**Hand-over note: tunnel contractor, drill-and-blast headings**

The customer wants a twin-boom tunnel drilling jumbo with an operator's cabin and a service basket for charging and bolting. Their hired rigs are too clumsy in the side drifts. We expect to sell 60 a year.

**Drilling**
- Arched faces up to 10.5 m wide and 7.5 m high at the crown, from one set-up, with parallel holes.
- Holes at least 4.2 m deep.
- They keep their drill steel: T38 shanks, 4,920 mm rods (hex 35, R32 end) and 45 mm bits. Each bit needs 20 kN of feed force.

**Site**
- Drilling power is 400 V mains, 158 kW connected load, from sockets up to 45 m behind the rig. A water main follows the face.
- There is no mains between headings, so the rig must drive and set itself up without it.
- Floors are rough and wet, with slurry and falling rock.

**Size and stability**
- Carrier no wider than 2.9 m on the move, cabin roof no higher than 3.4 m.
- The carrier, booms aside, must turn within an 8 m outside radius.
- At most 29 t, for their low loader.
- While working, the righting moment must stay at least 1.3 times the tipping moment.

**People**
- The operator must see the face over the booms, under a roof to ISO 3449.
- The basket carries 400 kg including two people, to EN 280, and must serve the crown.

**Cost**
- Works cost of about €450,000.

**Our shop and suppliers**
We are a medium-sized mining machinery builder with paint and assembly halls, machining, gear cutting, plate cutting, bending and welding. Foundries, forges, extruders, heat treaters, plastics and rubber moulders, tube benders, composite and sheet-metal firms, electronics assemblers and the usual hydraulic and driveline suppliers are within reach.

The designer's answer:

**What the face asks of a boom**

Each boom must put a level feed anywhere in its half of the arch. The roots stand 950 mm off centre and 1,975 mm up. Two layouts compete: a fixed boom long enough for the far wall, or a telescope. A fixed boom of 5.6 m reaches the edges, but makes the rig 1.6 m longer on the road. I take a 4,010 mm boom with 1,600 mm of telescope.

The rod runs 835 mm off the rollover axis, which lies 200 mm above the head's pin.
- At 45° of swing, half the width is 950 + (160 + 5,610 + 160) × 0.707 + 835 = 5,978 mm, so 12.0 m in all.
- At 70° of lift, the height is 1,975 + 5,610 × 0.94 + 200 + 835 = 8.28 m.
- With the telescope in, these fall to 9.7 m and 6.8 m, and both miss.

**Two cylinders that lift and swing**

One lift cylinder with a separate swing cylinder is the simple root. With the telescope out, I estimate 160 kNm about the lift pin. One 140 mm cylinder at 210 bar gives 323 kN × 0.384 m = 124 kNm, which is too little. Two of them side by side under the boom give 248 kNm. Equal strokes lift and opposite strokes swing. At full swing they still return the boom with about 83 kNm.

The lever shrinks to 132 mm at 70° of lift, leaving 85 kNm. About 1.9 t of head, holder, feed and drill then hangs 3.4 m out: 63 kNm, or some 73 with the tubes. That is the root's thinnest margin.

Forged C45 cross links join boom and plate. A raised boom tends to tip them, so their upright pins have long bronze bushes and 70 mm lugs.

**A telescope for bending and twist**

Fully out, the bushes are 600 mm apart and carry about 93 kNm. The front one sees some 176 kN, or about 9 MPa on 190 × 130 mm less the two keyways on the loaded side, which is easy for bronze. Acetal pads on a box would carry a similar pressure, concentrated near the corners, and I don't want that on plastic here. So the drill boom is a honed tube around a ground, chromed one, with a wiper against slurry.

Four bronze keys take the twist. At 24 kNm their flanks bear just under 38 MPa, and they come out from outside. The keyways cut 12 mm into the inner tube and leave a section modulus of about 420 cm³, so bending gives 220 MPa. S355 leaves too little for shock, so both tubes are 42CrMo4.

**Keeping the feed parallel, and turning it**

The head repeats the root upside down with 110 mm cylinders. Their worst lever, with the boom fully raised, is 127 mm: 2 × 158 kN × 0.127 m = 40 kNm against about 29. Angle sensors at the pins let the control hold the feed parallel.

For rollover, a slewing ring with motor and brake would need its own housing and seals. I buy a helical actuator with bearings and counterbalance valve: 360°, 19.7 kNm. Face drilling needs an estimated 9 to 10 kNm. A feed lying crosswise and drawn fully back needs about 19.6, an estimate that leaves no margin: a stronger actuator must be ordered, or the control must bar that position.

**4.7 m of travel in a 6.5 m feed**

A direct cylinder would be longer than its 4,668 mm stroke when closed, and more than twice that stroke when open. A cylinder with 2,334 mm of stroke, doubled by ropes, fits inside the beam. Its moving barrel also carries the hose drum and middle rod support at half speed, where they belong.

The cylinder must push 40 kN, which a 63 mm bore gives at 128 bar. One 12 mm rope on a sheave of 18 diameters needs 216 mm, and the beam's trough is 162 mm wide. Two 8 mm ropes on 144 mm keep the ratio, with a safety of 2 × 60 / 20 = 6.

The beam is extruded 6063 aluminium, because its weight hangs at the end of everything above. At 120 beams a year one die gives trough, guide ridges and cover lips together. Stainless covers slide under the lips, and acetal pads run on them. The extension cylinder holds the feed to the rock with 47 kN against 20.

**Drill and power**

The piston is driven by 553 mm² at 230 bar, or 12.7 kN. Sixty blows a second take 85 l/min, 33 kW. Rotation at 700 Nm and 240 rpm takes 18 kW. Two drills therefore need about 100 kW of oil power. Two 75 kW motors and an 8 kVA transformer make up the 158 kW. The left motor also drives the compressor and the water booster; whether it can do so beside a drill at full load must be worked out before release. The gears are 36:20, so the motor gives 389 Nm, and a 160 cm³ unit does that at about 153 bar, before losses.

The flushing water cools the oil on its way to the drills: 100 kW warms 130 l/min by 11 K. A 115 kW diesel drives the wheels, and its own pump serves steering, brakes, jacks and reel.

**A carrier that bends**

A rigid carrier on a 4 m wheelbase, with its inner wheel at 35°, sweeps about 9 m at the outer tyre. Hinged between the axles and steered 38°, it sweeps about 7.2 m. The rear axle rocks ±8° so that all wheels stay down.

Fixed jacks with 220 mm feet could stand at most 2.68 m apart inside the 2.9 m. The front pair slides out to 3,035 mm between centres. Each jack pushes 258 kN and bears on a 100 mm spigot, so its bolts don't slip under load. The seat stands on a podium: the operator's eye is at 2,540 mm, above the hose bulkheads at 2,385.

**The basket, where cost decides**

A second honed and ground telescope would work here too. But the loaded basket puts only about 30 kNm on the inner box, 38 MPa in a 220 × 280 × 10 section. The cost aim settles it: sawn S355 hollow sections on shimmed acetal pads. The boom plate, cross links and root cylinders are those of the drill booms. An inclinometer levels the basket. Its gate swings inward, and two harness eyes are welded to the column.

**Making sixty a year**

- Frames, lugs and yokes are cut from S355 plate and welded. Paired bores are reamed in line afterwards.
- Fifteen cross links a rig in four shapes, 900 a year, justify forging dies.
- The boom neck and head bell are sand cast in steel, with walls growing from 18 to 30 mm toward the risers.
- The 180 valve-driver covers are sintered from PA12, without a mould.
- Cylinders, axles, engine, valves and cabinet are bought.

**Hoses, assembly and service**

Seven hoses hang in a bundle under each drill boom, with loops for lift, telescope and rollover. The drill hoses bend on a radius of 150 mm round the drum.

The front frame is welded, and gets its axle and jacks. The rear frame is welded and fitted out aside with driveline, power packs and reel, then joined at the hinge. Valves, cabin and wheels follow, then each drill boom with its feed, the basket boom, and the hoses. Ropes are tensioned by nuts at the anchor, and the basket boom's mouth pads change with the telescope in place.

**Check against the brief**

- Face: met from one set-up. For a crown hole at 7.5 m the feed's nose reaches up to 8.5 m ahead of the boom's root, and straight ahead it starts at 7.5 m, so one stand serves both. The full 8.28 m of height would need a stand of its own. Parallelism: to be tested.
- Hole depth: met, about 4.64 m, as the bit starts 23 mm behind the pad's face.
- Drill steel: met for rods, bits and the T38 thread, missed for the shanks. The splines that turn the shank are drawn only as a 48 mm hexagon, which can't turn the customer's own shanks: before release the driver gear's bore must be cut to their splines, measured on a sample shank. The model doesn't have these splines yet. Whether the shanks fit the rest of the drill is to be checked.
- Feed force: met, 20 kN at 128 bar in the cylinder before friction, of 210 available.
- Supply: met, 400 V and 158 kW. Cable: length met, 60 m, less about 6 m for two dead turns, against 45 m. Its heating at full load while wound on the reel is still to be calculated.
- Water: met in layout, coupled at the tail; the buyer has yet to confirm 130 l/min from the main.
- Floor: 260 mm clear under the raised jack feet; wear from slurry and falling rock to be tested.
- Moving and setting up without mains: met in layout; steering force at standstill to be tested.
- Carrier width: met, 2.58 m over the jack feet. As drawn, the right boom and its feed stand outside that, and must be swung in to travel.
- Roof: met, 3.04 m over the lamp bolts. The basket, parked above the feeds, stands at about 4.5 m.
- Turning: met, 7.2 m. The feeds ahead, drawn back, sweep about 10 m.
- Mass: met by estimate, 26 t; to be weighed.
- Stability: to be tested. I estimate 1.75 with feeds parallel. With both feeds crosswise to one side it would fall to 1.14, so the control stops outward moves at 1.5. The target depends on that control. One false reading mustn't defeat it while people are in the basket, so its boom, rollover and feed sensors have two channels each, and it stops outward moves when the two differ. The steering angle shifts the rear frame's weight, but has no sensor in the model yet; one with two channels must be added before release. The interlock between jacks and booms is missed: before release the control must bar outward moves until the jacks are out and loaded, and lock the jacks until the booms are back in. For that the jacks and the front pair's spread cylinders need two-channel sensors, and the way of their leads has to be worked out. A jack at the end of its stroke must count as unloaded, since it can show pressure there without touching the ground.
- View over the booms: partly met. The eye clears the bulkheads, but the basket boom, straight ahead of the seat, and any raised drill boom hide part of the face. That part is missed until two cameras at the cabin roof's front corners, shown on the desk's panel, fill the gap. They must be added before release: their places and leads have to be worked out, and what they see past raised booms is to be tried. The model still lacks these cameras, as well as the steering and jack sensors and the interlock named under stability.
- Basket: 400 kg is light work for the inner box, but the load test of the whole boom is still to be made. The floor reaches about 6.8 m, enough for the crown. EN 280 also asks for overload sensing, which the model lacks: a load sensor must be added at the basket. EN 280 approval to be tested. One ducks under the unbroken top rail to enter.
- Roof to ISO 3449: to be tested.
- Cost: not costed; the parts list has to be priced against €450,000. Shared boom roots, hollow sections and welded plate serve it.

Other weak spots are the boom's lift at 70°, the rollover with a crosswise feed, and the ropes, which are wearing parts at 18 diameters. The first two need recalculating from weighed parts. The bought units' ratings are what the orders must ask for, and suppliers have yet to confirm them.

design.py (build123d, millimetres) builds the pieces and their assembly, and ends with product, the parts list, where each made piece names the folder of its shop programs. Its other words: bodies: what moves as one, the first standing still; joins: how the copies of a body hold; joints: a tree, each at 0 in the pose drawn; stops: copies that meet at the end of a range; loops: pins that close a linkage; couples: gears, screws, belts and cables; cables: drawn only; order: each copy with the way it comes from, and how far; show: about six seconds of the product at work; carries: the load of its use; yearly: how many are made in a year; spec: the ratings, loads, sizes and flows of such a product; drives: what moves each axis; tools: tool points with their payload; tolerances: datums, sizes and fits that matter, by piece. Part 1 of 7:

FILE: design.py
"""Twin-boom tunnel drilling jumbo with cabin and service basket.

Pieces are drawn in the frame of the link that carries them: x forward, y to the left, z up.
On a feed, z points from the beam toward the drill rod.
"""
import math
from collections import namedtuple
from contextlib import contextmanager

from build123d import *


S355, S235, CAST, PIN_STEEL = "structural steel S355", "mild steel S235", "cast steel", "alloy steel 42CrMo4"
GEAR_STEEL, BRONZE, ACETAL, EXTRUDED = "case-hardening steel 16MnCr5", "phosphor bronze", "acetal (POM)", "aluminium 6063-T6"
YELLOW, GREY, PALE, BLACK = "#d2a418 paint", "#4c4c50 paint", "#c4b8b0 paint", "#1c1c1f paint"
SIDES = (1, -1)
PLAY = 0.5  # beside a lug, and round a sliding box
SLIP = 0.3  # a plate is cut so much wider than the tube that is welded into it
PITCH = {3: 0.5, 4: 0.7, 5: 0.8, 6: 1, 8: 1.25, 10: 1.5, 12: 1.75, 16: 2, 20: 2.5, 24: 3, 36: 4}
CLEAR = {3: 3.4, 5: 5.5, 6: 6.6, 8: 9, 10: 11, 12: 13.5, 16: 17.5, 20: 22, 24: 26, 36: 38}
HEXAGON = {6: (10, 4), 8: (13, 5.3), 10: (16, 6.4), 12: (18, 7.5), 16: (24, 10), 20: (30, 12.5), 24: (36, 15)}  # ISO 4017

Pose = namedtuple("Pose", "swing lift telescope tilt head_swing roll pitch extension")
BOOM_POSE = {1: Pose(-7, 3, 0, -0.5, 8.5, 90, 0, 750), -1: Pose(-9.5, 2.5, 0, -1, -2.5, -90, 0, 1150)}
BASKET_SWING, BASKET_LIFT, BASKET_OUT = -11, 21.5, 230

# Carrier
WHEELBASE, HINGE_X, TAIL_X, CLEARANCE = 4000, -2200, -6805, 370
TYRE_R, TYRE_W, TRACK, RIM_D = 685, 390, 2100, 610
SHAFT_Z, PINION_X, SHAFT_FLANGE = 585, 480, 150  # the line of the drive shafts and of the rear axle's rocking
AXLE_BOX, ROCKING, CRADLE_X, CRADLE_SEAT = 200, 8, 300, 180
RAIL_Y, RAIL_T, RAIL_TOP, FRONT_DECK_Z, REAR_DECK_Z, TAIL_DECK_Z = 400, 40, 800, 1000, 1065, 790
RAIL_OUT = RAIL_Y + RAIL_T
HINGE_REACH, TONGUE_T, RACE_W, HINGE_Z, LOW_RIB_Z = 300, 65, 55, (436, 734), 412
STEER_Y, STEER_REAR_X, STEER_FRONT_X = 270, -2300, -1290
CONSOLE_X, CONSOLE_T, CONSOLE_Z, CROSS_TUBE, CROSS_TUBE_D = -270, 40, (1400, 2000), (-460, 1610), 245
BOOM_Y, BOOM_Z, BOOM_PLATE_T, BOOM_RIB_H = 950, 1975, 40, 40
OUTRIGGER_X, OUTRIGGER_Z, OUTRIGGER_SLOPE, OUTRIGGER_BOX, CASE_T = 900, 790, 14, (200, 240), 20
JACK_Y, JACK_SPREAD, REAR_JACK, JACK_STAND, JACK_STROKE, FOOT_Z = 1180, 3035, (-4720, 664), 105, 490, 260
JACK_SPIGOT, JACK_SPIGOT_Z = 100, 580  # on the back of a jack's flange, within the end of the beam or stool
CASE_PLAY, LINER_T, LINER_SHIM = 2.5, 12, 1.5  # beside an outrigger beam, and the wear plates over and under it
OUTRIGGER_STROKE = round((JACK_SPREAD / 2 - JACK_Y) / math.cos(math.radians(OUTRIGGER_SLOPE)))
FRAME_FRONT = OUTRIGGER_X - OUTRIGGER_BOX[0] / 2 - CASE_PLAY - CASE_T
BAY_X, BAY_Y, GUARD_Z, HOOD_Z = (-2880, -4860), 720, 1576, 2025
GEARBOX_X, ENGINE_X, CRANK_Z = (-2910, -3200), (-3400, -4350), 1400
ENGINE_NM = (477, 572)  # at full power, and at most
REEL, REEL_D, REEL_CORE, REEL_W, REEL_SHAFT, REEL_STAND_Y = (-5700, 1410), 1600, 900, 560, 90, 370
PACK, PACK_Z = (-4950, 720), 250  # the power packs' IEC 250 motors
CAB_FRONT, CAB_WAIST_X, CAB_REAR, CAB_Y, CAB_T = -720, -2300, -2690, 780, 4
CAB_FLOOR, CAB_SILL, CAB_EAVES, CAB_TOP = 825, 1200, 2870, 3010
STEERING, PODIUM_Z, MOUNTS_X, MOUNT_Y, SILL_T = 38, 1250, (-1835, -1200), 670, 25

# Pin joints: pin, bush and boss diameters, the link's width and offset, the lug's thickness, nose radius, stand-off and base, and the kind of bush
Knuckle = namedtuple("Knuckle", "name pin bush boss width offset lug nose stand base liner")
LARGE = Knuckle("Large", 80, 92, 145, 144, 160, 40, 85, 120, 260, "Large bush")
MEDIUM = Knuckle("Medium", 60, 72, 116, 100, 130, 30, 62, 130, 160, "Medium bush")
SMALL = Knuckle("Small", 40, 50, 80, 60, 95, 20, 42, 100, 110, "Small bush")
# A raised boom tilts its cross links, so their upright pins are long and stand in thick lugs
SWING = LARGE._replace(name="Swing", width=280, lug=70, base=226, liner="Long bush")
ROOT_SWIVEL = Knuckle("Root swivel", LARGE.pin, LARGE.bush, 132, 220, MEDIUM.offset, 70, 68, 130, 160, "Long bush")
HEAD_SWIVEL = Knuckle("Head swivel", MEDIUM.pin, MEDIUM.bush, 100, 140, SMALL.offset, 35, 52, 215, 80, "Medium bush")
HINGE = Knuckle("Hinge", 100, 150, 250, 70, 0, 30, 125, HINGE_REACH, 580, None)  # for ISO 12240 bearings GE 100
RACE_SEAT = HINGE.bush - 0.04  # N7
THRUST, PIN_HEAD, PIN_PLAY, KEEPER = 4, 10, 0.1, (10, 40)  # a bush's flange, a pin's head and play, and the bar beside the head's flat
LARGE_FLANGE, SENSOR_R, CODE_RING_T = 120, 66, 2.5
NIPPLE, GREASE_OUTLET, OUTLET_MOST = (16, 1.5), 5, 165  # a grease nipple's thread, and the cross hole with its greatest depth
CIRCLIP = {40: (37.5, 1.75), 60: (57, 2), 80: (76.5, 2.5), 100: (96.5, 3)}  # DIN 471: groove diameter, thickness

# Cylinders: bore, rod, outside, stroke, closed length, barrel length, and whether a stroke sensor is built in
Ram = namedtuple("Ram", "name bore rod outside stroke closed barrel sensed", defaults=[False])
BOOM_RAM = Ram("Boom cylinder", 140, 70, 165, 750, 1090, 895)
HEAD_RAM = Ram("Head cylinder", 110, 50, 128, 500, 755, 605)
STRUT_RAM = Ram("Strut cylinder", 90, 50, 108, 500, 760, 605)
PITCH_RAM = Ram("Pitch cylinder", 110, 50, 128, 390, 698, 500, True)
TELESCOPE_RAM = Ram("Telescope cylinder", 80, 50, 95, 1600, 2415, 1740, True)
EXTENSION_RAM = Ram("Extension cylinder", 70, 45, 80, 1800, 3282, 2900, True)
BASKET_RAM = Ram("Basket cylinder", 80, 50, 95, 2200, 2910, 2340, True)
SPREAD_RAM = Ram("Spread cylinder", 60, 45, 72, OUTRIGGER_STROKE, 760, 490)
FEED_RAM = Ram("Feed cylinder", 63, 45, 75, 2334, 3580, 3560, True)
HOSE, LINE, TRUNK = 38, 20, 118  # across a drilling hose, a positioning hose, and a bundle of seven drilling hoses
DRILL_HOSE, HOSE_DRUM = 30, (268, 296)  # DN 19 compact spiral hose bends on 120; the core and flanges of the drum that it runs over
BAR, RELIEF_BAR, FEED_FORCE = 210, 250, 20000
STUD = 66  # length of a cylinder's M36 stud

# Drill boom, from its lift pin
ROOT_RAM_AT, ROOT_EYE = (215, -390), (1400, 230, -200)
FORK_X, END_T, YOKE_T = 220, 25, 50
TUBE_D, TUBE_WALL, TUBE_END, COLLAR_D = 245, 12.5, 2590, 302
SLEEVE_D, SLEEVE_X = 290, (1930, 2240)
INNER_D, INNER_WALL, INNER_X, GUIDE_L, GUIDE_HEAD_HOLE = 190, 25.5, (260, 2660), 130, 16.5  # ground from 191 x 26
# Four keys in the guide housing: place, length and width, the radii of their seats and of the keyways' floors
KEY_X, KEY, KEY_SEAT, KEYWAY_FLOOR, KEY_HEAD, KEY_TURNS = 2105, (220, 32), 138, 83, (240, 82, 14), (45, 135, 225, 315)
KEYWAY_W, KEY_FIT, KEY_TIP = KEY[1] + 0.2, (KEY[0] - 0.1, KEY[1] - 0.1), KEYWAY_FLOOR + 1
FLANGE_D, FLANGE_X, NECK_X, NECK_END = 330, 2690, 2720, 2930
CAST_WALLS = (18, 30)  # neck and bell thicken toward their risers
FORE_D, BOOM_L, FORE_FORK, HANGER_AT = 170, 4010, 130, (3020, -270)
SHORT_STAND, HEAD_STAND = 70, 115
HEAD_EYE, HEAD_RAM_AT = (NECK_END + END_T + SHORT_STAND, 130, 150), (145, 260)

# Head, from its swing pin
ROLL_Z, BELL_X, DRUM_D, DRUM_END, NOSE_END, EYE_X = 200, (155, 360), 230, 1050, 1315, 1480
ROLL_D, ROLL_FLANGE, ROLL_NM = 285, 344, 19700
POST_X, POST_OFFSET, HUB_D, POST_SEAT, POST_SHAFT = 1190, 215, 150, 116, 100
POST_FILLET = 6  # at the shaft's shoulder
POST_BOX, POST_WALL, POST_LEAN, POST_FOOT, POST_WEB_T = (200, 150), 12, 7, -125, 15
FEED_Y, BEAM_Z = 720, 395  # the beam's middle, along and across the post's shaft

# Feed holder, from the post's shaft
HOLDER_BOX, HOLDER_WALL, HOLDER_X, HOLDER_BEVEL, HOLDER_END_X, SADDLES_X = (150, 100), 8, (-1000, 1530), 50, 1315, (-830, 1340)
HUB_Y, HUB_NIPPLE_Y, PITCH_Y, PITCH_EYE, PITCH_PIN_X, PITCH_STAND = (-184, 66), -20, 250, (240, -115), 860, 60
LEVER_BACK = (150, -155, 60)  # deepens the pitch lever behind its notch
FEED_VALVE_AT = (-560, -255, 135)

# Feed, from its rear end and the middle of the beam
FEED_L, FEED_BACK, BEAM_X, HOLE_DEPTH, ROD_Z = 6502, -4547, (90, 6090), 4668, 242
RIDGE, WEB_Y, BEAM_FLOOR, TROUGH_Z, COVER = (128, 60), (81, 93), -75, -40, (35, 1.5)
SADDLE_Z, SADDLE_T, SADDLE_Y, SHOE_L, SHOE_BOLT_Y = 92, 15, 168, 160, 153
HOLDER_Z = BEAM_Z - SADDLE_Z - SADDLE_T - HOLDER_BOX[1] / 2
SHEAVES_X, SHEAVE_Z, ROPE_Y, ANCHOR_X, OUTLET_X, BRACKET_X = (170, 3615), 38, 68, 3260, 4150, 780
ROPE_D, SHEAVE_PITCH, ROPES_Z = 8, 144, (SHEAVE_Z + 8, SHEAVE_Z + 32)  # two ropes draw the cradle each way, one above the other
ANCHOR_LUG, CLAMP_LUG, CLAMP_Y, ROPE_STUD, SWAGE_L, TAKE_UP = (105, 135), (95, 185), 45, 120, 65, 40
SUPPORT_X, SUPPORT_SHOE_X, PAD_X, PAD_D, PAD_Z, ROD_BUSH = 3950, 3660, 6417, 270, 130, 60

# Rock drill, from its back face and the rod's axis
DRILL_X, DRILL_L, DRILL_TOP = 345, 1008, 88
BACK_HEAD_L, DAMPER_X, GEARS_X, COVER_X, FLUSH_X, BARREL_D = 70, 560, 720, 820, 855, 120
SPIGOT, BODY_DOWEL, COVER_DOWELS = (90, 8), [(0, -52)], [(-70, -108), (150, 52)]  # each housing is centred in the next and clocked by dowels
# The front chamber (233 mm2) is always under pressure and the rear one (786 mm2) in turn: at 230 bar, 60 blows of 30 mm a second take 85 l/min
STEMS, PISTON_BORE, PISTON_PLAY, PISTON_X, BLOW, PERCUSSION_BAR = (40, 48), 51, 0.06, (100, 700), 30, 230
LANDS_X, PILOT_GROOVE_X, PILOT_PORTS_X, PILOT_D = (270, 390), (335, 365), (338, 366), 6
GUIDE_SEAT, PISTON_GUIDE_L, GUIDE_SEAL_X, GUIDE_DRAIN_X, GUIDE_DRAIN_D, SEAL = 70, 110, 48, 65, 5, (48, 6)
DAMPER_BORES, CUSHION_X, DAMPER_STOP_X, HEXAGON_X = (60, 74, 58), (646, 656), 690, (730, 838)
CHUCK_SEAT, DRIVER_HEX, MOTOR_SPIGOT, MOTOR_NOSE, MOTOR_JOURNAL, MOTOR_D, MOTOR_FLAT = 84, 48, 82.55, 38, 40, 100, 41
# ANSI B92.1 spline, 17 teeth of 12/24 pitch: the minor and major diameters of shaft and hub, and the play between their flanks
SPLINE_TEETH, SPLINE_MODULE, SPLINE_SHAFT, SPLINE_HUB, SPLINE_PLAY = 17, 25.4 / 12, (33.1, 38.1), (33.9, 38.8), 0.2
MODULE, DRIVER_TEETH, PINION_TEETH, BACKLASH = 4, 36, 20, 0.3
MOTOR_Y, MOTOR_FLANGE_X = MODULE * (DRIVER_TEETH + PINION_TEETH) / 2, GEARS_X - 18
STOP_RING_X, RETAINER_T = (COVER_X + 24.2, FLUSH_X + 10), 16
SHANK_D, SHANK_L, COUPLING_L, ROD_L = 38, 435, 190, 4920  # T38
SHANK_WAY = SHANK_D + 1.5  # steel stays clear of the turning shank
SHANK_END, WATER_X, WATER_BORE, FLUSH_SEALS_X = PISTON_X[1] + SHANK_L, 930, 12, (STOP_RING_X[1], DRILL_L - SEAL[1])

# Basket boom from its lift pin, basket from its levelling pin
OUTER_BOX, INNER_BOX, OUTER_END, INNER_START, BASKET_L = (260, 320), (220, 280), 3090, 290, 3490
BOX_WALL, BOX_PAD, PAD_LIP, PAD_SHIM, PAD_KEEPER_W = 10, (120, 180), 5, (110, 172, 2.5), 144
BASKET_EYE, LEVEL_EYE, LEVEL_PIN, BASKET_FORK = (1400, 280, -230), (-210, 130), (10, 965), 310
COLUMN_X, FLOOR_Z, RAILS_X, RAILS_Y, CORNER, POST, POST_H = (110, 230), -65, (275, 1145), 930, 125, 60, 1100


def ring(diameter, count, start=0, centre=(0, 0)):
    turns = [math.radians(start + 360 * k / count) for k in range(count)]
    return [(centre[0] + diameter / 2 * math.cos(t), centre[1] + diameter / 2 * math.sin(t)) for t in turns]


def grid(us, vs):
    return [(u, v) for u in us for v in vs]


def both(value):
    return (-value, value)


def moved(points, u, v):
    return [(p[0] + u, p[1] + v, *p[2:]) for p in points]


def mirrored(half):
    """A symmetric outline from its half at positive u."""
    return half + [(-p[0], *p[1:]) for p in half[::-1] if p[0]]


def oblong(u0, u1, v0, v1, radius=0):
    return [(u0, v0, radius), (u1, v0, radius), (u1, v1, radius), (u0, v1, radius)]


def centred(width, height, radius=0):
    return oblong(-width / 2, width / 2, -height / 2, height / 2, radius)


def hexagon(across_flats):
    return ring(across_flats / math.cos(math.pi / 6), 6)


# Bolt patterns
BOOM_PLATE_BOLTS = grid(both(170) + both(240), (125, -140)) + grid(both(205), (-10,)) + grid(both(55), (-300, -460))
NECK_BOLTS, NECK_DOWELS, WIPER_BOLTS = ring(280, 10), ring(280, 2, 18), ring(274, 6, 30)
ROLLOVER_BOLTS, NOSE_BOLTS, POST_BOLTS = ring(314, 10, 18), ring(212, 3, 90), ring(56, 3)
KNUCKLE_CIRCLE, KNUCKLE_PILOT, FLANGE_DOWEL, DOWEL = ring(160, 12), 100, 16, 8
KNUCKLE_BOLTS, KNUCKLE_DOWELS = KNUCKLE_CIRCLE[1:6] + KNUCKLE_CIRCLE[7:], KNUCKLE_CIRCLE[::6]
KEY_BOLTS = grid((KEY_X - 80, KEY_X, KEY_X + 80), both(29))
WHEEL_STUDS, SHAFT_BOLTS = ring(335, 10), ring(120, 4, 45)  # wheels to ISO 4107
JACK_BOLTS, AXLE_BOLTS = grid(both(104), (440, 500, 820)), grid(both(150), (-80, 70))
BEAM_BOLTS, BRACKET_BOLTS = grid(both(100), both(RIDGE[1])), grid((BRACKET_X - 200, BRACKET_X - 70), both(78))
ANCHOR_BOLTS, ROPE_BOLTS, CLAMP_BOLTS = grid(both(45), (0,)), grid(both(115), (0,)), grid(both(28), (CLAMP_Y,))
ROPE_ENDS = grid((ROPE_Y,), ROPES_Z)
DRILL_BOLTS = grid((35, 742), both(45))
SIDE_BOLTS, MOTOR_BOLTS = grid(both(45), (-72, 72)), grid((MOTOR_Y,), both(53))  # SAE A flange
FLUSH_BOLTS, RETAINER_BOLTS = ring(128, 4), ring(65, 4, 45)
PAD_BOLTS = grid(both(50), (-30,))
TONGUE_HOLES = grid((-240, -150), both(60))  # by which a hinge tongue is held for boring
CAB_BOLTS, HOOD_BOLTS = grid(MOUNTS_X, both(MOUNT_Y)), grid((-3560, -4440), both(770))
ENGINE_BOLTS, GEARBOX_BOLTS = grid((-3520, -4230), both(320)), grid((-2960, -3150), both(290))
PACK_BOLTS, FOOT_BOLTS, VALVE_BOLTS = grid((-200, -550), both(262)), grid(both(210), (0,)), grid(both(180), (0,))
CABINET_BOLTS, COOLER_BOLTS = grid((-3540, -4460), (880, 1180)), grid(both(100), both(100))
VALVES_AT, MODULES_AT = grid((70,), (-260, 0, 260)), grid((440,), (-260, 0, 260))
BOARD, BOARD_SCREWS, LID_SCREWS, MODULE_BOLTS = (200, 120), grid(both(93), both(53)) + grid((20,), both(47)), grid(both(109), both(69)), grid(both(127), (0,))

# ---------------------------------------------------------------- features

WAYS = {sign + axis: Vector(*unit) * (1 if sign == "+" else -1) for sign in "+-" for axis, unit in zip("xyz", ((1, 0, 0), (0, 1, 0), (0, 0, 1)))}
CUT = Mode.SUBTRACT


def across(axis, level=0):
    """The sketch plane across an axis. Its coordinates are (y, z), (x, z) or (x, y)."""
    return {"x": Plane.YZ.offset(level), "y": Plane.XZ.offset(-level), "z": Plane.XY.offset(level)}[axis]


def sketch(corners):
    """The face within corners (u, v) or (u, v, radius)."""
    points, stretches = [Vector(*c[:2]) for c in corners], []
    for k, here in enumerate(points):
        radius = corners[k][2] if len(corners[k]) > 2 else 0
        if not radius:
            stretches.append([here])
            continue
        back, on = (points[k - 1] - here).normalized(), (points[(k + 1) % len(points)] - here).normalized()
        half = math.radians(back.get_angle(on)) / 2
        crown = here + (back + on).normalized() * (radius / math.sin(half) - radius)
        stretches.append([here + back * (radius / math.tan(half)), crown, here + on * (radius / math.tan(half))])
    return closed(stretches)


def belt(*circles):
    """The face within a belt round circles (u, v, radius), given anticlockwise. Radius 0 is a corner."""
    normals = [math.atan2(b[1] - a[1], b[0] - a[0]) - math.acos((a[2] - b[2]) / math.dist(a[:2], b[:2])) for a, b in zip(circles, circles[1:] + circles[:1])]
    stretches = []
    for k, (u, v, radius) in enumerate(circles):
        wrap = (normals[k] - normals[k - 1]) % math.tau
        turns = [normals[k - 1] + wrap * share for share in ((0, 0.5, 1) if radius else (0,))]
        stretches.append([Vector(u + radius * math.cos(t), v + radius * math.sin(t)) for t in turns])
    return closed(stretches)


def slot(length, width, u=0, v=0):
    """A face with round ends that lies along u."""
    return belt((u - (length - width) / 2, v, width / 2), (u + (length - width) / 2, v, width / 2))


def closed(stretches):
    """Points and three-point arcs, joined by straight lines into a face."""
    edges = []
    for this, following in zip(stretches, stretches[1:] + stretches[:1]):
        if len(this) == 3:
            edges.append(Edge.make_three_point_arc(*this))
        edges.append(Edge.make_line(this[-1], following[0]))
    return Face(Wire(edges))


def slab(axis, start, end, outline, mode=Mode.ADD):
    """Extrudes an outline along an axis."""
    face = outline if isinstance(outline, Face) else sketch(outline)
    extrude(across(axis, min(start, end)) * face, abs(end - start), dir=WAYS["+" + axis], mode=mode)


def block(xs, ys, zs, radius=0, mode=Mode.ADD):
    slab("z", *zs, oblong(*sorted(xs), *sorted(ys), radius), mode)


def discs(axis, start, end, diameter, centres=((0, 0),), mode=Mode.ADD):
    faces = [across(axis, min(start, end)) * (Pos(u, v) * Face(Wire.make_circle(diameter / 2))) for u, v in centres]
    extrude(faces, abs(end - start), dir=WAYS["+" + axis], mode=mode)


def holes(axis, start, end, diameter, centres=((0, 0),)):
    discs(axis, start, end, diameter, centres, CUT)


def turned(axis, profile, centres=((0, 0),), mode=Mode.ADD):
    """Revolves a profile of (diameter, place along the axis[, corner radius])."""
    for u, v in centres:
        origin, out, along = across(axis).from_local_coords((u, v)), across(axis).x_dir, WAYS["+" + axis]
        section = Plane(origin, out, out.cross(along)) * sketch([(p[0] / 2, *p[1:]) for p in profile])
        revolve(section, Axis(origin, along), mode=mode)


def blind_threads(axis, mouth, end, size, centres=((0, 0),)):
    """Tapped holes, drilled three pitches deeper."""
    core, inward = size - PITCH[size], math.copysign(1, end - mouth)
    floor = end + inward * 3 * PITCH[size]
    turned(axis, [(0, mouth), (size, mouth), (size, end), (core, end), (core, floor), (0, floor + inward * 0.3 * core)], centres, CUT)


def dowel_holes(axis, mouth, end, centres, size=DOWEL):
    """Blind reamed holes."""
    turned(axis, [(0, mouth), (size, mouth), (size, end), (0, end + math.copysign(0.3 * size, end - mouth))], centres, CUT)


def tube(axis, start, end, diameter, wall, centre=(0, 0)):
    discs(axis, start, end, diameter, [centre])
    holes(axis, start, end, diameter - 2 * wall, [centre])


def box_tube(axis, start, end, size, wall, centre=(0, 0)):
    slab(axis, start, end, moved(centred(*size, 2 * wall), *centre))
    slab(axis, start, end, moved(centred(size[0] - 2 * wall, size[1] - 2 * wall, wall), *centre), CUT)


Fold = namedtuple("Fold", "axis thickness radius path")  # a sheet bent about one axis; path is the middle of its thickness


def folded(fold, start, end):
    points = [Vector(*p) for p in fold.path]
    runs = [(b - a).normalized() for a, b in zip(points, points[1:])]
    faces = {1: [], -1: []}
    for here, before, after in zip(points, runs[:1] + runs, runs + runs[-1:]):
        mitre = Vector(0, 0, 1).cross(before + after) / (1 + before.dot(after)) * (fold.thickness / 2)
        turn = before.cross(after).Z
        for side in SIDES:
            radius = 0 if abs(turn) < 1e-9 else fold.radius + fold.thickness * (turn * side < 0)
            faces[side].append((here.X + side * mitre.X, here.Y + side * mitre.Y, radius))
    slab(fold.axis, start, end, faces[-1] + faces[1][::-1])


def sleeve(outside, inside, start, end, lead=1):
    """The profile of a plain sleeve with a lead-in on each edge."""
    return [(inside + 2 * lead, start), (outside - 2 * lead, start), (outside, start + lead), (outside, end - lead),
            (outside - 2 * lead, end), (inside + 2 * lead, end), (inside, end - lead), (inside, start + lead)]


# ---------------------------------------------------------------- the list of pieces

PIECES = {}


def listed(**words):
    def enter(function):
        name = function.__name__.removeprefix("make_")
        PIECES[name.replace("_", " ").capitalize()] = words if "bought" in words else {"folder": name, **words}
        return function
    return enter


def made(material, finish):
    return listed(material=material, finish=finish)


def bought(name, finish, kg, threads=(), material="steel", **words):
    return listed(bought=name, finish=finish, material=material, grams=round(kg * 1000), threads=list(threads), **words)


def threads(axis, start, end, size, centres=((0, 0),), male=False, pitch=None):
    return [{"male": male, "d": size, "pitch": pitch or PITCH[size], "from": list(across(axis, start).from_local_coords(c)),
             "to": list(across(axis, end).from_local_coords(c))} for c in centres]


# ---------------------------------------------------------------- fasteners
# Hexagon bolts are class 8.8 and socket screws class 12.9; all are set with thread locker.


def hex_bolt(size, length):
    flats, height = HEXAGON[size]
    with BuildPart() as p:
        slab("z", 0, height, hexagon(flats))
        discs("z", -length, 0, size)
    return p.part


def cap_screw(size, length):
    with BuildPart() as p:
        turned("z", [(0, -length), (size, -length), (size, 0), (1.5 * size, 0), (1.5 * size, size), (0, size)])
        slab("z", size / 2, size, hexagon(0.85 * size), CUT)
    return p.part


def hex_nut(size, flats, height):
    with BuildPart() as p:
        slab("z", 0, height, hexagon(flats))
        holes("z", 0, height, size)
    return p.part


def circlip(size):
    groove, thickness = CIRCLIP[size]
    with BuildPart() as p:
        tube("z", 0, thickness, groove + 14, 7)
        block((0, size), both(3), (0, thickness), mode=CUT)
    return p.part


@bought("hexagon lock nut M36, ISO 7040", "zinc steel", 0.4, threads("z", 0, 31, 36))
def make_cylinder_nut():
    return hex_nut(36, 55, 31)


@bought("wheel nut M22x1.5", "zinc steel", 0.095, threads("z", 0, 24, 22, pitch=1.5))
def make_wheel_nut():
    return hex_nut(22, 32, 24)


@bought("weld nut DIN 929 M10", "steel", 0.01, threads("z", 0, 8, 10))
def make_small_weld_nut():
    return hex_nut(10, 17, 8)


@listed(bought="ISO4032 M12")
def make_anchor_nut():
    return hex_nut(12, 18, 10.8)


@listed(bought="ISO4032 M16")
def make_stud_nut():
    return hex_nut(16, 24, 14.8)


@listed(bought="ROD M16x870")
def make_side_bolt():
    with BuildPart() as p:
        discs("z", -870, 0, 16)
    return p.part


def dowel(diameter, length):
    with BuildPart() as p:
        discs("z", *both(length / 2), diameter)
        chamfer(p.edges().filter_by(GeomType.CIRCLE), 0.8)
    return p.part


@bought("dowel pin ISO 8734 8 m6 x 20", "steel", 0.008)
def make_small_dowel():
    return dowel(DOWEL, 20)


@bought("dowel pin ISO 8734 16 m6 x 40", "steel", 0.063)
def make_large_dowel():
    return dowel(FLANGE_DOWEL, 40)


@bought("spring pin ISO 8752 10 x 100", "blackened steel", 0.038)
def make_foot_pin():
    return dowel(10, 100)


@bought("button-head grease nipple DIN 3404 M16x1.5", "zinc steel", 0.025, threads("z", 0, -7, NIPPLE[0], male=True, pitch=NIPPLE[1]))
def make_grease_nipple():
    with BuildPart() as p:
        turned("z", [(0, -7), (NIPPLE[0], -7), (NIPPLE[0], 2), (12, 2), (12, 10), (16, 10), (16, 11), (14, 12), (0, 12)])
        slab("z", 0, 5, hexagon(22))
    return p.part


@bought("circlip DIN 471 100x3", "blackened steel", 0.054, material="spring steel", flexible=True)
def make_hinge_circlip():
    return circlip(HINGE.pin)


@bought("circlip DIN 471 80x2.5", "blackened steel", 0.036, material="spring steel", flexible=True)
def make_large_circlip():
    return circlip(LARGE.pin)


@bought("circlip DIN 471 60x2", "blackened steel", 0.02, material="spring steel", flexible=True)
def make_medium_circlip():
    return circlip(MEDIUM.pin)


@bought("circlip DIN 471 40x1.75", "blackened steel", 0.01, material="spring steel", flexible=True)
def make_small_circlip():
    return circlip(SMALL.pin)


# ---------------------------------------------------------------- pin joints


def grip(size):
    return size.width + 2 * (PLAY + size.lug)


def pin_flat(size):
    return size.pin / 2 + 2


def pin_profile(size, length=None):
    """The head bears at z = 0; the groove takes a DIN 471 circlip."""
    shank, (groove, clip), land = size.pin - PIN_PLAY, CIRCLIP[size.pin], -(length or grip(size)) - 0.3
    return [(0, land - 9), (shank - 3, land - 9), (shank, land - 7.5), (shank, land - clip - 0.15), (groove, land - clip - 0.15), (groove, land),
            (shank, land), (shank, 0), (size.pin + 20, 0), (size.pin + 20, PIN_HEAD - 2), (size.pin + 16, PIN_HEAD), (0, PIN_HEAD)]


def headed_pin(size, length=None):
    """A flat on the head keeps it from turning. Grease comes out between the two bushes and flushes them outward"""
    middle, thread, way = -min(grip(size) / 2, OUTLET_MOST), NIPPLE[0], NIPPLE[0] - NIPPLE[1]
    with BuildPart() as p:
        turned("z", pin_profile(size, length))
        block((-size.pin, -pin_flat(size)), both(size.pin), (0, PIN_HEAD), mode=CUT)
        turned("z", [(0, PIN_HEAD), (thread, PIN_HEAD), (thread, 0), (way, 0), (way, middle - 4), (0, middle - 4 - 0.3 * way)], mode=CUT)
        holes("y", 0, size.pin, GREASE_OUTLET, [(0, middle)])
    return p.part


def flanged_bush(bore, seat, flange, length, thrust=THRUST, lead=1):
    """Pressed into an H7 seat below z = 0; the flange is the thrust bearing."""
    tight = seat + 0.06
    with BuildPart() as p:
        turned("z", [(bore, -length), (tight - 2, -length), (tight, 2 - length), (tight, 0), (flange, 0), (flange, thrust), (bore + 2 * lead, thrust), (bore, thrust - lead)])
    return p.part


def knuckle_bush(size, length):
    return flanged_bush(size.pin, size.bush, LARGE_FLANGE if size.pin == LARGE.pin else size.bush + 14, length)


def eye_outline(size, stand=None, base=None):
    stand, base = stand or size.stand, base or size.base
    return belt((-stand, -base / 2, 0), (0, 0, size.nose), (-stand, base / 2, 0))


def lug(size, stand=None, base=None, sensor=True):
    """The pin stands on the origin; the base, at -x, is welded. The M12 hole takes an angle sensor."""
    with BuildPart() as p:
        slab("z", *both(size.lug / 2), eye_outline(size, stand, base))
        holes("z", *both(size.lug / 2), size.pin)
        if sensor:
            holes("z", *both(size.lug / 2), 12, [(-SENSOR_R, 0)])
    return p.part


def tongue(size, stand=None, base=None):
    """A bushed eye that fills a fork."""
    faces = both(size.width / 2 - THRUST - 1)
    with BuildPart() as p:
        slab("z", *faces, eye_outline(size, stand, base))
        holes("z", *faces, size.bush)
    return p.part


def fork_web(size, depth, width):
    """Fills a fork behind the link's boss, so that its lugs stand free only beside the boss."""
    with BuildPart() as p:
        block((-size.stand, depth - size.stand), both(width / 2), both(size.width / 2 + PLAY))
    return p.part


def cross_link_forging(size, other, stock=0):
    """A boss along z, the other one along y, and the web between them. It is parted at z = 0; the first boss is coined nearly to size."""
    face, draft = size.width / 2 - THRUST, math.tan(math.radians(4 if size is LARGE else 5))
    half, lean, web, wide = face + stock / 10, other.boss / 2 * math.tan(math.radians(3.1)) * bool(stock), min(face, size.boss / 2) - 9, size.boss / 2 - 13
    top, reach = size.boss - 2 * half * draft, other.width / 2 - THRUST + stock - lean
    with BuildPart() as p:
        discs("y", *both(reach + lean + 1), other.boss, [(size.offset, 0)])
        slab("x", 0, 2 * size.offset, mirrored([(reach - lean, -other.boss), (reach + lean, 0), (reach - lean, other.boss)]), Mode.INTERSECT)
        turned("z", [(0, -half), (top, -half), (size.boss, 0), (top, half), (0, half)])
        slab("x", 0, size.offset, mirrored([(wide - web * draft, -web, web / 2), (wide, 0), (wide - web * draft, web, web / 2)]))
        fillet(p.edges(Select.NEW), 5)
        if stock:  # draft beside the parting line
            ridge = other.boss / 2 / math.cos(math.atan(draft))
            slab("y", *both(reach + lean / 2), moved(mirrored([(ridge - 4 * draft, -4), (ridge, 0), (ridge - 4 * draft, 4)]), size.offset, 0))
    return p.part


def cross_link(size, other):
    with BuildPart() as p:
        add(cross_link_forging(size, other))
        holes("z", *both(size.width), size.bush)
        holes("y", *both(other.width), other.bush, [(size.offset, 0)])
    return p.part


@made("steel C45", YELLOW)
def make_large_link():
    return cross_link(LARGE, LARGE)


@made(PIN_STEEL, "zinc steel")
def make_large_pin():
    return headed_pin(LARGE)


@made(BRONZE, "bronze")
def make_large_bush():
    return knuckle_bush(LARGE, 60)


@made("steel C45", YELLOW)
def make_medium_link():
    return cross_link(MEDIUM, ROOT_SWIVEL)


@made(PIN_STEEL, "zinc steel")
def make_medium_pin():
    return headed_pin(MEDIUM)


@made(BRONZE, "bronze")
def make_medium_bush():
    return knuckle_bush(MEDIUM, 41)


@made("steel C45", YELLOW)
def make_small_link():
    return cross_link(SMALL, HEAD_SWIVEL)


@made(PIN_STEEL, "zinc steel")
def make_small_pin():
    return headed_pin(SMALL)


@made(BRONZE, "bronze")
def make_small_bush():
    return knuckle_bush(SMALL, 22)


@made("steel C45", YELLOW)
def make_swing_link():
    return cross_link(LARGE, SWING)


@made(PIN_STEEL, "zinc steel")
def make_swing_pin():
    return headed_pin(SWING)


@made(PIN_STEEL, "zinc steel")
def make_root_swivel_pin():
    return headed_pin(ROOT_SWIVEL)


@made(PIN_STEEL, "zinc steel")
def make_head_swivel_pin():
    return headed_pin(HEAD_SWIVEL)


HEAD_GRIP = grip(LARGE) + SWING.lug - LARGE.lug


@made(PIN_STEEL, "zinc steel")
def make_head_pin():
    return headed_pin(LARGE, HEAD_GRIP)


@made(BRONZE, "bronze")
def make_long_bush():
    return knuckle_bush(SWING, 85)


@made(S235, YELLOW)
def make_pin_keeper():
    with BuildPart() as p:
        block((-KEEPER[0], 0), both(KEEPER[1] / 2), (0, PIN_HEAD))
    return p.part


@made(S355, YELLOW)
def make_swing_lug():
    return lug(SWING, SWING.stand - BOOM_RIB_H)


@made(S355, YELLOW)
def make_root_swivel_lug():
    return lug(ROOT_SWIVEL, ROOT_SWIVEL.stand - BOOM_RIB_H, sensor=False)


@made(S355, YELLOW)
def make_medium_lug():
    return lug(MEDIUM, sensor=False)


@made(S355, YELLOW)
def make_small_lug():
    return lug(SMALL, sensor=False)


@made(S355, YELLOW)
def make_small_tongue():
    return tongue(SMALL)


def angle_sensor(size):
    """Its face stands 1 out of the lug, and 1 from the code ring on the link"""
    with BuildPart() as p:
        discs("z", -size.lug - 1, 0, 12)
        slab("z", 0, 8, hexagon(17))
        discs("z", 8, 16, 13)
    return p.part


def sensor_head(size):
    return bought(f"two-channel absolute magnetic angle sensor M12 x {size.lug + 1}, 24 V, CANopen, IP67", "black plastic", 0.05, threads("z", 0, -size.lug, 12, male=True))


@sensor_head(LARGE)
def make_angle_sensor():
    return angle_sensor(LARGE)


@sensor_head(SWING)
def make_swing_sensor():
    return angle_sensor(SWING)


@bought("magnetic code ring 120 x 144 x 2.5, absolute, stainless", "stainless steel", 0.09)
def make_code_ring():
    """The bush's flange centres it."""
    with BuildPart() as p:
        discs("z", 0, CODE_RING_T, 2 * SENSOR_R + 12)
        holes("z", 0, CODE_RING_T, LARGE_FLANGE + 0.2)
    return p.part


# ---------------------------------------------------------------- cylinders

PISTON_L, BOTTOM_T = 45, 20


def ram_part(ram, part, threads=()):
    """Barrel, rod and ball are parts of one bought cylinder; their masses are those of their steel."""
    volume = {"barrel": (ram.outside ** 2 - ram.bore ** 2) * ram.barrel + ram.bore ** 2 * 160,
              "rod": ram.rod ** 2 * (ram.stroke + 250) + ram.bore ** 2 * PISTON_L, "ball": 0.7 * ram.rod ** 3}[part] * math.pi / 4
    return bought(f"hydraulic cylinder {ram.bore}/{ram.rod} x {ram.stroke}, with load-holding valve set to 350 bar" + " and two-channel CANopen stroke sensor" * ram.sensed,
                  "chrome" if part != "barrel" else PALE if ram is PITCH_RAM else BLACK, round(volume * 7.85e-6, 1), threads)


def push(ram):
    return round(BAR / 10 * math.pi / 4 * ram.bore ** 2, -3)


def pull(ram):
    return round(BAR / 10 * math.pi / 4 * (ram.bore ** 2 - ram.rod ** 2), -3)


def eye_barrel(ram, size):
    """The ball eye lies on the origin, its pin along y; the barrel runs toward -x."""
    bottom = -size.nose - 10
    mouth, floor = bottom - ram.barrel, bottom - BOTTOM_T
    gland = floor - PISTON_L - ram.stroke
    with BuildPart() as p:
        turned("x", [(0, bottom), (ram.outside - 16, bottom), (ram.outside, bottom - 8), (ram.outside, mouth + 50), (ram.outside + 8, mouth + 50),
                     (ram.outside + 8, mouth), (ram.rod + 0.2, mouth), (ram.rod + 0.2, gland), (ram.bore, gland), (ram.bore, floor), (0, floor)])
        slab("y", *both(size.pin * 0.35), eye_outline(size, -bottom, 1.6 * size.nose))
        Sphere(size.pin * 0.75 + 0.1, rotation=(90, 0, 0), mode=CUT)
    return p.part


def clevis_rod(ram, size):
    """The clevis pin lies on the origin, along y; the rod runs toward +x."""
    throat, end = size.nose + 24, ram.closed - size.nose - 10 - BOTTOM_T
    with BuildPart() as p:
        slab("y", *both(grip(size) / 2), belt((0, 0, size.nose - 4), (throat + 30, -0.6 * ram.rod, 0), (throat + 30, 0.6 * ram.rod, 0)))
        block((-size.nose, throat), both(size.width / 2 + PLAY), both(size.nose), mode=CUT)
        holes("y", *both(grip(size)), size.pin)
        block((pin_flat(size) + PLAY, pin_flat(size) + PLAY + KEEPER[0]), (grip(size) / 2, grip(size) / 2 + 6), both(KEEPER[1] / 2))
        discs("x", throat + 30, end, ram.rod)
        discs("x", end - PISTON_L, end, ram.bore - 0.2)
    return p.part


def eye_ball(size):
    """The inner ring of the eye's spherical bearing, with its spacers."""
    with BuildPart() as p:
        Sphere(size.pin * 0.75)
        discs("z", *both(size.width / 2), size.pin + 8)
        holes("z", *both(size.width), size.pin)
    return p.part


def stud_barrel(ram):
    """The bottom bears at x = 0, with its stud toward -x."""
    gland = BOTTOM_T + PISTON_L + ram.stroke
    with BuildPart() as p:
        turned("x", [(0, -STUD), (36, -STUD), (36, 0), (ram.outside, 0), (ram.outside, ram.barrel), (ram.rod + 0.2, ram.barrel),
                     (ram.rod + 0.2, gland), (ram.bore, gland), (ram.bore, BOTTOM_T), (0, BOTTOM_T)])
    return p.part


def stud_rod(ram):
    """Drawn closed, in its barrel's frame."""
    with BuildPart() as p:
        turned("x", [(0, BOTTOM_T), (ram.bore - 0.2, BOTTOM_T), (ram.bore - 0.2, BOTTOM_T + PISTON_L), (ram.rod, BOTTOM_T + PISTON_L),
                     (ram.rod, ram.closed), (36, ram.closed), (36, ram.closed + STUD), (0, ram.closed + STUD)])
    return p.part


def barrel_stud(ram):
    return ram_part(ram, "barrel", threads("x", 0, -STUD, 36, male=True))


def rod_stud(ram):
    return ram_part(ram, "rod", threads("x", ram.closed, ram.closed + STUD, 36, male=True))


@ram_part(BOOM_RAM, "barrel")
def make_boom_cylinder_barrel():
    return eye_barrel(BOOM_RAM, MEDIUM)


@ram_part(BOOM_RAM, "rod")
def make_boom_cylinder_rod():
    return clevis_rod(BOOM_RAM, MEDIUM)


@ram_part(BOOM_RAM, "ball")
def make_boom_cylinder_ball():
    return eye_ball(MEDIUM)


@ram_part(HEAD_RAM, "barrel")
def make_head_cylinder_barrel():
    return eye_barrel(HEAD_RAM, SMALL)


@ram_part(HEAD_RAM, "rod")
def make_head_cylinder_rod():
    return clevis_rod(HEAD_RAM, SMALL)


@ram_part(HEAD_RAM, "ball")
def make_head_cylinder_ball():
    return eye_ball(SMALL)


@ram_part(STRUT_RAM, "barrel")
def make_strut_cylinder_barrel():
    return eye_barrel(STRUT_RAM, SMALL)


@ram_part(STRUT_RAM, "rod")
def make_strut_cylinder_rod():
    return clevis_rod(STRUT_RAM, SMALL)


@ram_part(STRUT_RAM, "ball")
def make_strut_cylinder_ball():
    return eye_ball(SMALL)


@ram_part(PITCH_RAM, "barrel")
def make_pitch_cylinder_barrel():
    return eye_barrel(PITCH_RAM, SMALL)


@ram_part(PITCH_RAM, "rod")
def make_pitch_cylinder_rod():
    return clevis_rod(PITCH_RAM, SMALL)


@ram_part(PITCH_RAM, "ball")
def make_pitch_cylinder_ball():
    return eye_ball(SMALL)


@barrel_stud(TELESCOPE_RAM)
def make_telescope_cylinder_barrel():
    return stud_barrel(TELESCOPE_RAM)


@rod_stud(TELESCOPE_RAM)
def make_telescope_cylinder_rod():
    return stud_rod(TELESCOPE_RAM)


@barrel_stud(EXTENSION_RAM)
def make_extension_cylinder_barrel():
    return stud_barrel(EXTENSION_RAM)


@rod_stud(EXTENSION_RAM)
def make_extension_cylinder_rod():
    return stud_rod(EXTENSION_RAM)


@barrel_stud(BASKET_RAM)
def make_basket_cylinder_barrel():
    return stud_barrel(BASKET_RAM)


@rod_stud(BASKET_RAM)
def make_basket_cylinder_rod():
    return stud_rod(BASKET_RAM)


@barrel_stud(SPREAD_RAM)
def make_spread_cylinder_barrel():
    return stud_barrel(SPREAD_RAM)


@rod_stud(SPREAD_RAM)
def make_spread_cylinder_rod():
    return stud_rod(SPREAD_RAM)


# ---------------------------------------------------------------- drill boom


def boom_shield(inset=0):
    """Round shoulders, and a lobe under each cylinder's lugs."""
    return mirrored([(75 + inset / 2, inset - 540, 30), (110 + inset / 2, inset - 595, 20), (315 - inset, inset - 595, 35 - inset), (315 - inset, 255 - inset, 100 - inset)])


@made(S355, YELLOW)
def make_boom_plate():
    """Drawn about the boom's swing pin."""
    faces = (-LARGE.stand - BOOM_PLATE_T, -LARGE.stand)
    with BuildPart() as p:
        slab("x", *faces, boom_shield())
        holes("x", *faces, CLEAR[24], BOOM_PLATE_BOLTS)
    return p.part


@made(S355, YELLOW)
def make_boom_ribs():
    """The rim, ribs and lug seats of a boom plate; the bolts lie in its pockets."""
    faces = (-LARGE.stand, BOOM_RIB_H - LARGE.stand)
    with BuildPart() as p:
        slab("x", *faces, boom_shield(10))
        for side in SIDES:
            inner, outer = side * 130, side * 278
            slab("x", *faces, [(inner, 70, 25), (outer, 70, 25), (outer, 218, 65), (inner, 218, 25)], CUT)
            for low, high in ((-62, 43), (-190, -89)):
                slab("x", *faces, oblong(inner, outer, low, high, 25), CUT)
        slab("x", *faces, oblong(-105, 105, -502, -240, 35), CUT)
    return p.part


BULKHEAD_Y, BULKHEAD_Z = 125, 330

@made(S355, GREY)
def make_hose_bulkhead():
    faces = (-LARGE.stand - 28, -LARGE.stand - 13)
    with BuildPart() as p:
        slab("x", *faces, mirrored([(215, 255), (215, 410, 60)]))
        holes("x", *faces, TRUNK + 8, grid(both(BULKHEAD_Y), (BULKHEAD_Z,)))
        holes("x", *faces, 3 * LINE + 8, [(0, BULKHEAD_Z)])
    return p.part


@made(S355, YELLOW)
def make_root_cheek():
    return lug(LARGE, FORK_X, 230)


@made(S355, YELLOW)
def make_root_plate():
    with BuildPart() as p:
        slab("x", FORK_X, FORK_X + END_T, centred(280, 272, 30))
        holes("x", FORK_X, FORK_X + END_T, CLEAR[36])
    return p.part


def at_each_key(shape, mode=CUT):
    add([shape.rotate(Axis.X, turn) for turn in KEY_TURNS], mode=mode)


def key_window(seat=False):
    with BuildPart() as p:
        slab("z", INNER_D / 2, SLEEVE_D / 2, slot(*KEY, KEY_X))
        if seat:
            block(SLEEVE_X, both(KEY_HEAD[1]), (KEY_SEAT, SLEEVE_D))
            discs("z", INNER_D / 2, KEY_SEAT, 12, KEY_BOLTS)
    return p.part


def keyway(start, end, over=0):
    with BuildPart() as p:
        block((start, end), both(KEYWAY_W / 2 + over), (KEYWAY_FLOOR - over, INNER_D / 2 + 5))
    return p.part


@made(PIN_STEEL, YELLOW)
def make_boom_tube():
    with BuildPart() as p:
        tube("x", FORK_X + END_T, TUBE_END, TUBE_D, TUBE_WALL)
        holes("z", *both(TUBE_D), CLEAR[12], [(TUBE_END - GUIDE_L / 2, 0)])
        at_each_key(key_window())
    return p.part


HOUSING_PROFILE = [(TUBE_D + SLIP, SLEEVE_X[0]), (SLEEVE_D - 18, SLEEVE_X[0]), (SLEEVE_D, SLEEVE_X[0] + 14),
                   (SLEEVE_D, SLEEVE_X[1] - 14), (SLEEVE_D - 18, SLEEVE_X[1]), (TUBE_D + SLIP, SLEEVE_X[1])]


@made(S355, YELLOW)
def make_guide_housing():
    """Its four windows take the boom's torque from the keys."""
    with BuildPart() as p:
        turned("x", HOUSING_PROFILE)
        at_each_key(key_window(seat=True))
    return p.part


@made(S355, YELLOW)
def make_root_yoke():
    x, y, z = ROOT_EYE
    faces = (x + MEDIUM.stand, x + MEDIUM.stand + YOKE_T)
    with BuildPart() as p:
        slab("x", *faces, belt((y + 60, z - 60, 40), (y + 60, z + 70, 40), (0, 0, 150), (-y - 60, z + 70, 40), (-y - 60, z - 60, 40)))
        holes("x", *faces, TUBE_D + SLIP)
    return p.part


@made(S355, YELLOW)
def make_yoke_gusset():
    """Leads a cylinder's force from its lugs into the tube and the guide housing."""
    x = ROOT_EYE[0] + MEDIUM.stand + YOKE_T
    with BuildPart() as p:
        slab("y", *both(END_T / 2), [(x, -TUBE_D / 2), (x, -380), (x + 20, -380), (SLEEVE_X[0], -TUBE_D / 2 - 18), (SLEEVE_X[0], -TUBE_D / 2)])
    return p.part


@made(S355, YELLOW)
def make_boom_collar():
    with BuildPart() as p:
        tube("x", TUBE_END - END_T, TUBE_END, COLLAR_D, (COLLAR_D - TUBE_D - SLIP) / 2)
        holes("x", TUBE_END - END_T, TUBE_END, 10, WIPER_BOLTS)
    return p.part


def wiper_plate(start, end, play):
    with BuildPart() as p:
        discs("x", start, end, COLLAR_D)
        holes("x", start, end, INNER_D + 2 * play)
        at_each_key(keyway(start, end, -play), Mode.ADD)
        holes("x", start, end, CLEAR[10], WIPER_BOLTS)
    return p.part


@made("rubber NBR", "black rubber")
def make_wiper():
    return wiper_plate(TUBE_END, TUBE_END + 5, -0.3)


@made(S355, YELLOW)
def make_wiper_ring():
    return wiper_plate(TUBE_END + 5, TUBE_END + 15, 3)


@made(BRONZE, "bronze")
def make_guide_bush():
    """One is bolted into the boom tube's mouth; the heads of two screws keep the other on the inner tube's tail.
    They bear the bending and none of the torque"""
    with BuildPart() as p:
        turned("x", sleeve(TUBE_D - 2 * TUBE_WALL - 0.4, INNER_D + 0.4, *both(GUIDE_L / 2)))
        holes("z", *both(TUBE_D), 12)
        holes("y", *both(TUBE_D), GUIDE_HEAD_HOLE)
    return p.part


@made(PIN_STEEL, "chrome")
def make_inner_tube():
    with BuildPart() as p:
        tube("x", *INNER_X, INNER_D, INNER_WALL)
        holes("y", *both(INNER_D), 10, [(INNER_X[0] + GUIDE_L / 2, 0)])
        at_each_key(keyway(*INNER_X))
    return p.part


@made(BRONZE, YELLOW)
def make_guide_key():
    """Reaches through its window into a keyway of the inner tube, and is changed from outside. At 24 kNm its flank bears 38 MPa."""
    length, width, height = KEY_HEAD
    with BuildPart() as p:
        slab("z", KEY_SEAT, KEY_SEAT + height, moved(centred(length, width), KEY_X, 0))
        slab("z", KEY_TIP, KEY_SEAT, slot(*KEY_FIT, KEY_X))
        holes("z", KEY_SEAT, KEY_SEAT + height, CLEAR[12], KEY_BOLTS)
    return p.part


@made(S355, YELLOW)
def make_inner_flange():
    with BuildPart() as p:
        discs("x", INNER_X[1], FLANGE_X, FLANGE_D)
        holes("x", INNER_X[1], FLANGE_X, CLEAR[36])
        holes("x", INNER_X[1], FLANGE_X, 20, NECK_BOLTS)
        dowel_holes("x", FLANGE_X, FLANGE_X - 23, NECK_DOWELS, FLANGE_DOWEL)
    return p.part


@made(S355, YELLOW)
def make_neck_flange():
    with BuildPart() as p:
        tube("x", FLANGE_X, NECK_X, FLANGE_D, 70)
        holes("x", FLANGE_X, NECK_X, CLEAR[20], NECK_BOLTS)
        holes("x", FLANGE_X, NECK_X, FLANGE_DOWEL, NECK_DOWELS)
    return p.part


def neck_cone(walls=(0, 0)):
    with BuildPart() as p:
        turned("x", [(0, NECK_X), (236 - 2 * walls[0], NECK_X), (180 - 2 * walls[1], NECK_END), (0, NECK_END)])
    return p.part


@made(CAST, YELLOW)
def make_boom_neck():
    with BuildPart() as p:
        add(neck_cone())
        add(neck_cone(CAST_WALLS), mode=CUT)
    return p.part


@made(S355, YELLOW)
def make_head_yoke():
    _, y, z = HEAD_EYE
    with BuildPart() as p:
        slab("x", NECK_END, NECK_END + END_T, belt((0, 0, 104), (y + 40, z - 45, 25), (y + 40, z + 45, 25), (-y - 40, z + 45, 25), (-y - 40, z - 45, 25)))
        holes("x", NECK_END, NECK_END + END_T, 60)
    return p.part


@made(S355, YELLOW)
def make_neck_gusset():
    """Stands on the neck's cone and backs the head yoke."""
    with BuildPart() as p:
        slab("y", -10, 10, [(NECK_END, 90), (NECK_END, 235), (NECK_END - 20, 235), (NECK_END - 135, 120), (NECK_END - 135, 108)])
    return p.part


@made(S355, YELLOW)
def make_fore_tube():
    with BuildPart() as p:
        tube("x", NECK_END + END_T, BOOM_L - FORE_FORK - YOKE_T, FORE_D, 25)
    return p.part


@made(S355, YELLOW)
def make_fore_plate():
    with BuildPart() as p:
        slab("x", BOOM_L - FORE_FORK - YOKE_T, BOOM_L - FORE_FORK, centred(236, 184, 20))
    return p.part


@made(S355, YELLOW)
def make_fore_cheek():
    return lug(LARGE, FORE_FORK, 164)


@made(S355, YELLOW)
def make_head_cheek():
    return lug(LARGE, HEAD_STAND, 120)


@made(S355, YELLOW)
def make_short_lug():
    return lug(SMALL, SHORT_STAND, sensor=False)


@made(S355, YELLOW)
def make_head_crown():
    """The upper cheek of the head's swing pin, on which the link bears when the boom is raised."""
    return lug(SWING, HEAD_STAND, 200)


@made(S355, YELLOW)
def make_head_swivel_lug():
    """Sets a head cylinder's pin behind the tilt pin, so that it keeps its lever with the boom fully raised."""
    return lug(HEAD_SWIVEL, sensor=False)


@made(S355, YELLOW)
def make_head_swivel_web():
    return fork_web(HEAD_SWIVEL, 160, 40)


Bent = namedtuple("Bent", "diameter wall radius path")
HOSE_HOOP = Bent(25, 3, 60, [(3400, y, z) for y, z in mirrored([(FORE_D / 2, 0), (250, 0), (250, 290)])])


def bent_tube(bent):
    with BuildPart() as p:
        with BuildLine() as path:
            FilletPolyline(bent.path, radius=bent.radius)
        with BuildSketch(Plane(bent.path[0], z_dir=Vector(bent.path[1]) - Vector(bent.path[0]))):
            Circle(bent.diameter / 2)
            Circle(bent.diameter / 2 - bent.wall, mode=CUT)
        sweep(path=path.line)
    return p.part


@made(S235, PALE)
def make_hose_hoop():
    return bent_tube(HOSE_HOOP)


HOSE_SADDLE = Fold("x", 6, 20, [(-40, TUBE_D / 2 + 3), (150, TUBE_D / 2 + 3), (150, -20), (300, -20), (300, 70)])


@made(S235, YELLOW)
def make_hose_hanger():
    x, z = HANGER_AT
    with BuildPart() as p:
        slab("x", x - 10, x + 10, belt((0, z, 90), (30, -FORE_D / 2, 0), (-30, -FORE_D / 2, 0)))
        holes("x", x - 10, x + 10, 135, [(0, z)])
    return p.part


@made(S235, YELLOW)
def make_hose_saddle():
    with BuildPart() as p:
        folded(HOSE_SADDLE, -150, 150)
    return p.part


# ---------------------------------------------------------------- head, rollover and post

BELL_BACK = [162, 166, 184, 212, 222, 214, 198, 188, 188, 204, 240, 292, 315]  # radii from the rollover's axis, every 15 degrees from the top
BELL_FRONT = 152


def bell_section(x, share, less=0):
    """share 1 is the three-cornered back of the head, 0 its round front."""
    radii = [BELL_FRONT + (r - BELL_FRONT) * share - less for r in BELL_BACK + BELL_BACK[-2:0:-1]]
    points = [Vector(x, r * math.sin(k * math.pi / 12), ROLL_Z + r * math.cos(k * math.pi / 12)) for k, r in enumerate(radii)]
    return Face(Wire([Edge.make_spline(points, periodic=True, parameters=list(range(25)))]))


def bell_loft(walls=(0, 0)):
    back, length = BELL_X[0], BELL_X[1] - END_T - BELL_X[0]
    with BuildPart() as p:
        loft([bell_section(back + length * k / 3, share, walls[0] + (walls[1] - walls[0]) * k / 3) for k, share in enumerate((1, 0.76, 0.3, 0))])
    return p.part


@made(CAST, YELLOW)
def make_head_bell():
    with BuildPart() as p:
        add(bell_loft())
        add(bell_loft(CAST_WALLS), mode=CUT)
    return p.part


@made(S355, YELLOW)
def make_bell_flange():
    faces = (BELL_X[1] - END_T, BELL_X[1])
    with BuildPart() as p:
        discs("x", *faces, ROLL_FLANGE + 10)
        holes("x", *faces, DRUM_D + 2)
        holes("x", *faces, 16, ROLLOVER_BOLTS)
    return p.part


@made(S355, YELLOW)
def make_head_plate():
    with BuildPart() as p:
        slab("x", HEAD_STAND, BELL_X[0], belt((0, -20, 113), (122, 266, 108), (-122, 266, 108)))
        holes("x", HEAD_STAND, BELL_X[0], 70, [(0, ROLL_Z)])
    return p.part


ROLLOVER = f"helical rotary actuator 360 degrees, {ROLL_NM / 1000} kNm at {BAR} bar, with bearings, counterbalance valve and two-channel CANopen angle sensor"


@bought(ROLLOVER, YELLOW, 264)
def make_rollover_housing():
    x = BELL_X[1]
    with BuildPart() as p:
        turned("x", [(0, x - 200), (DRUM_D, x - 200), (DRUM_D, x), (ROLL_FLANGE, x), (ROLL_FLANGE, x + 33), (ROLL_FLANGE - 4, x + 35),
                     (ROLL_D, x + 35), (ROLL_D, x + 250), (ROLL_D + 4, x + 252), (ROLL_D + 4, x + 302),
                     (ROLL_D, x + 304), (ROLL_D, DRUM_END - 31), (130, DRUM_END - 31), (130, x + 110), (170, x + 110), (170, x + 40), (0, x + 40)])
        holes("x", x, x + 35, CLEAR[16], ROLLOVER_BOLTS)
    return p.part


@bought(ROLLOVER, GREY, 99, threads("x", DRUM_END, DRUM_END - 30, 20, KNUCKLE_BOLTS))
def make_rollover_shaft():
    x = BELL_X[1]
    with BuildPart() as p:
        turned("x", [(0, x + 40.2), (169.8, x + 40.2), (169.8, x + 109.8), (129.8, x + 109.8), (129.8, DRUM_END - 36), (120, DRUM_END - 36),
                     (120, DRUM_END - 30), (DRUM_D - 6, DRUM_END - 30), (DRUM_D - 6, DRUM_END), (KNUCKLE_PILOT - 0.05, DRUM_END),
                     (KNUCKLE_PILOT - 0.05, DRUM_END + 23), (KNUCKLE_PILOT - 2, DRUM_END + 24), (0, DRUM_END + 24)])
        holes("x", DRUM_END - 30, DRUM_END, 20, KNUCKLE_BOLTS)
        holes("x", DRUM_END - 23, DRUM_END, FLANGE_DOWEL, KNUCKLE_DOWELS)
    return p.part


@made(S355, YELLOW)
def make_knuckle_flange():
    """Its ten screws hold 23 kNm by friction, and the two dowels as much again"""
    with BuildPart() as p:
        discs("x", DRUM_END, DRUM_END + END_T, DRUM_D + 20)
        holes("x", DRUM_END, DRUM_END + END_T, CLEAR[20], KNUCKLE_BOLTS)
        dowel_holes("x", DRUM_END, DRUM_END + 18.5, KNUCKLE_DOWELS, FLANGE_DOWEL)
        holes("x", DRUM_END, DRUM_END + END_T, KNUCKLE_PILOT)
    return p.part


@made(S355, YELLOW)
def make_knuckle_tube():
    with BuildPart() as p:
        tube("x", DRUM_END + END_T, NOSE_END, DRUM_D, 18)
        blind_threads("x", NOSE_END, NOSE_END - 16, 8, NOSE_BOLTS)
    return p.part
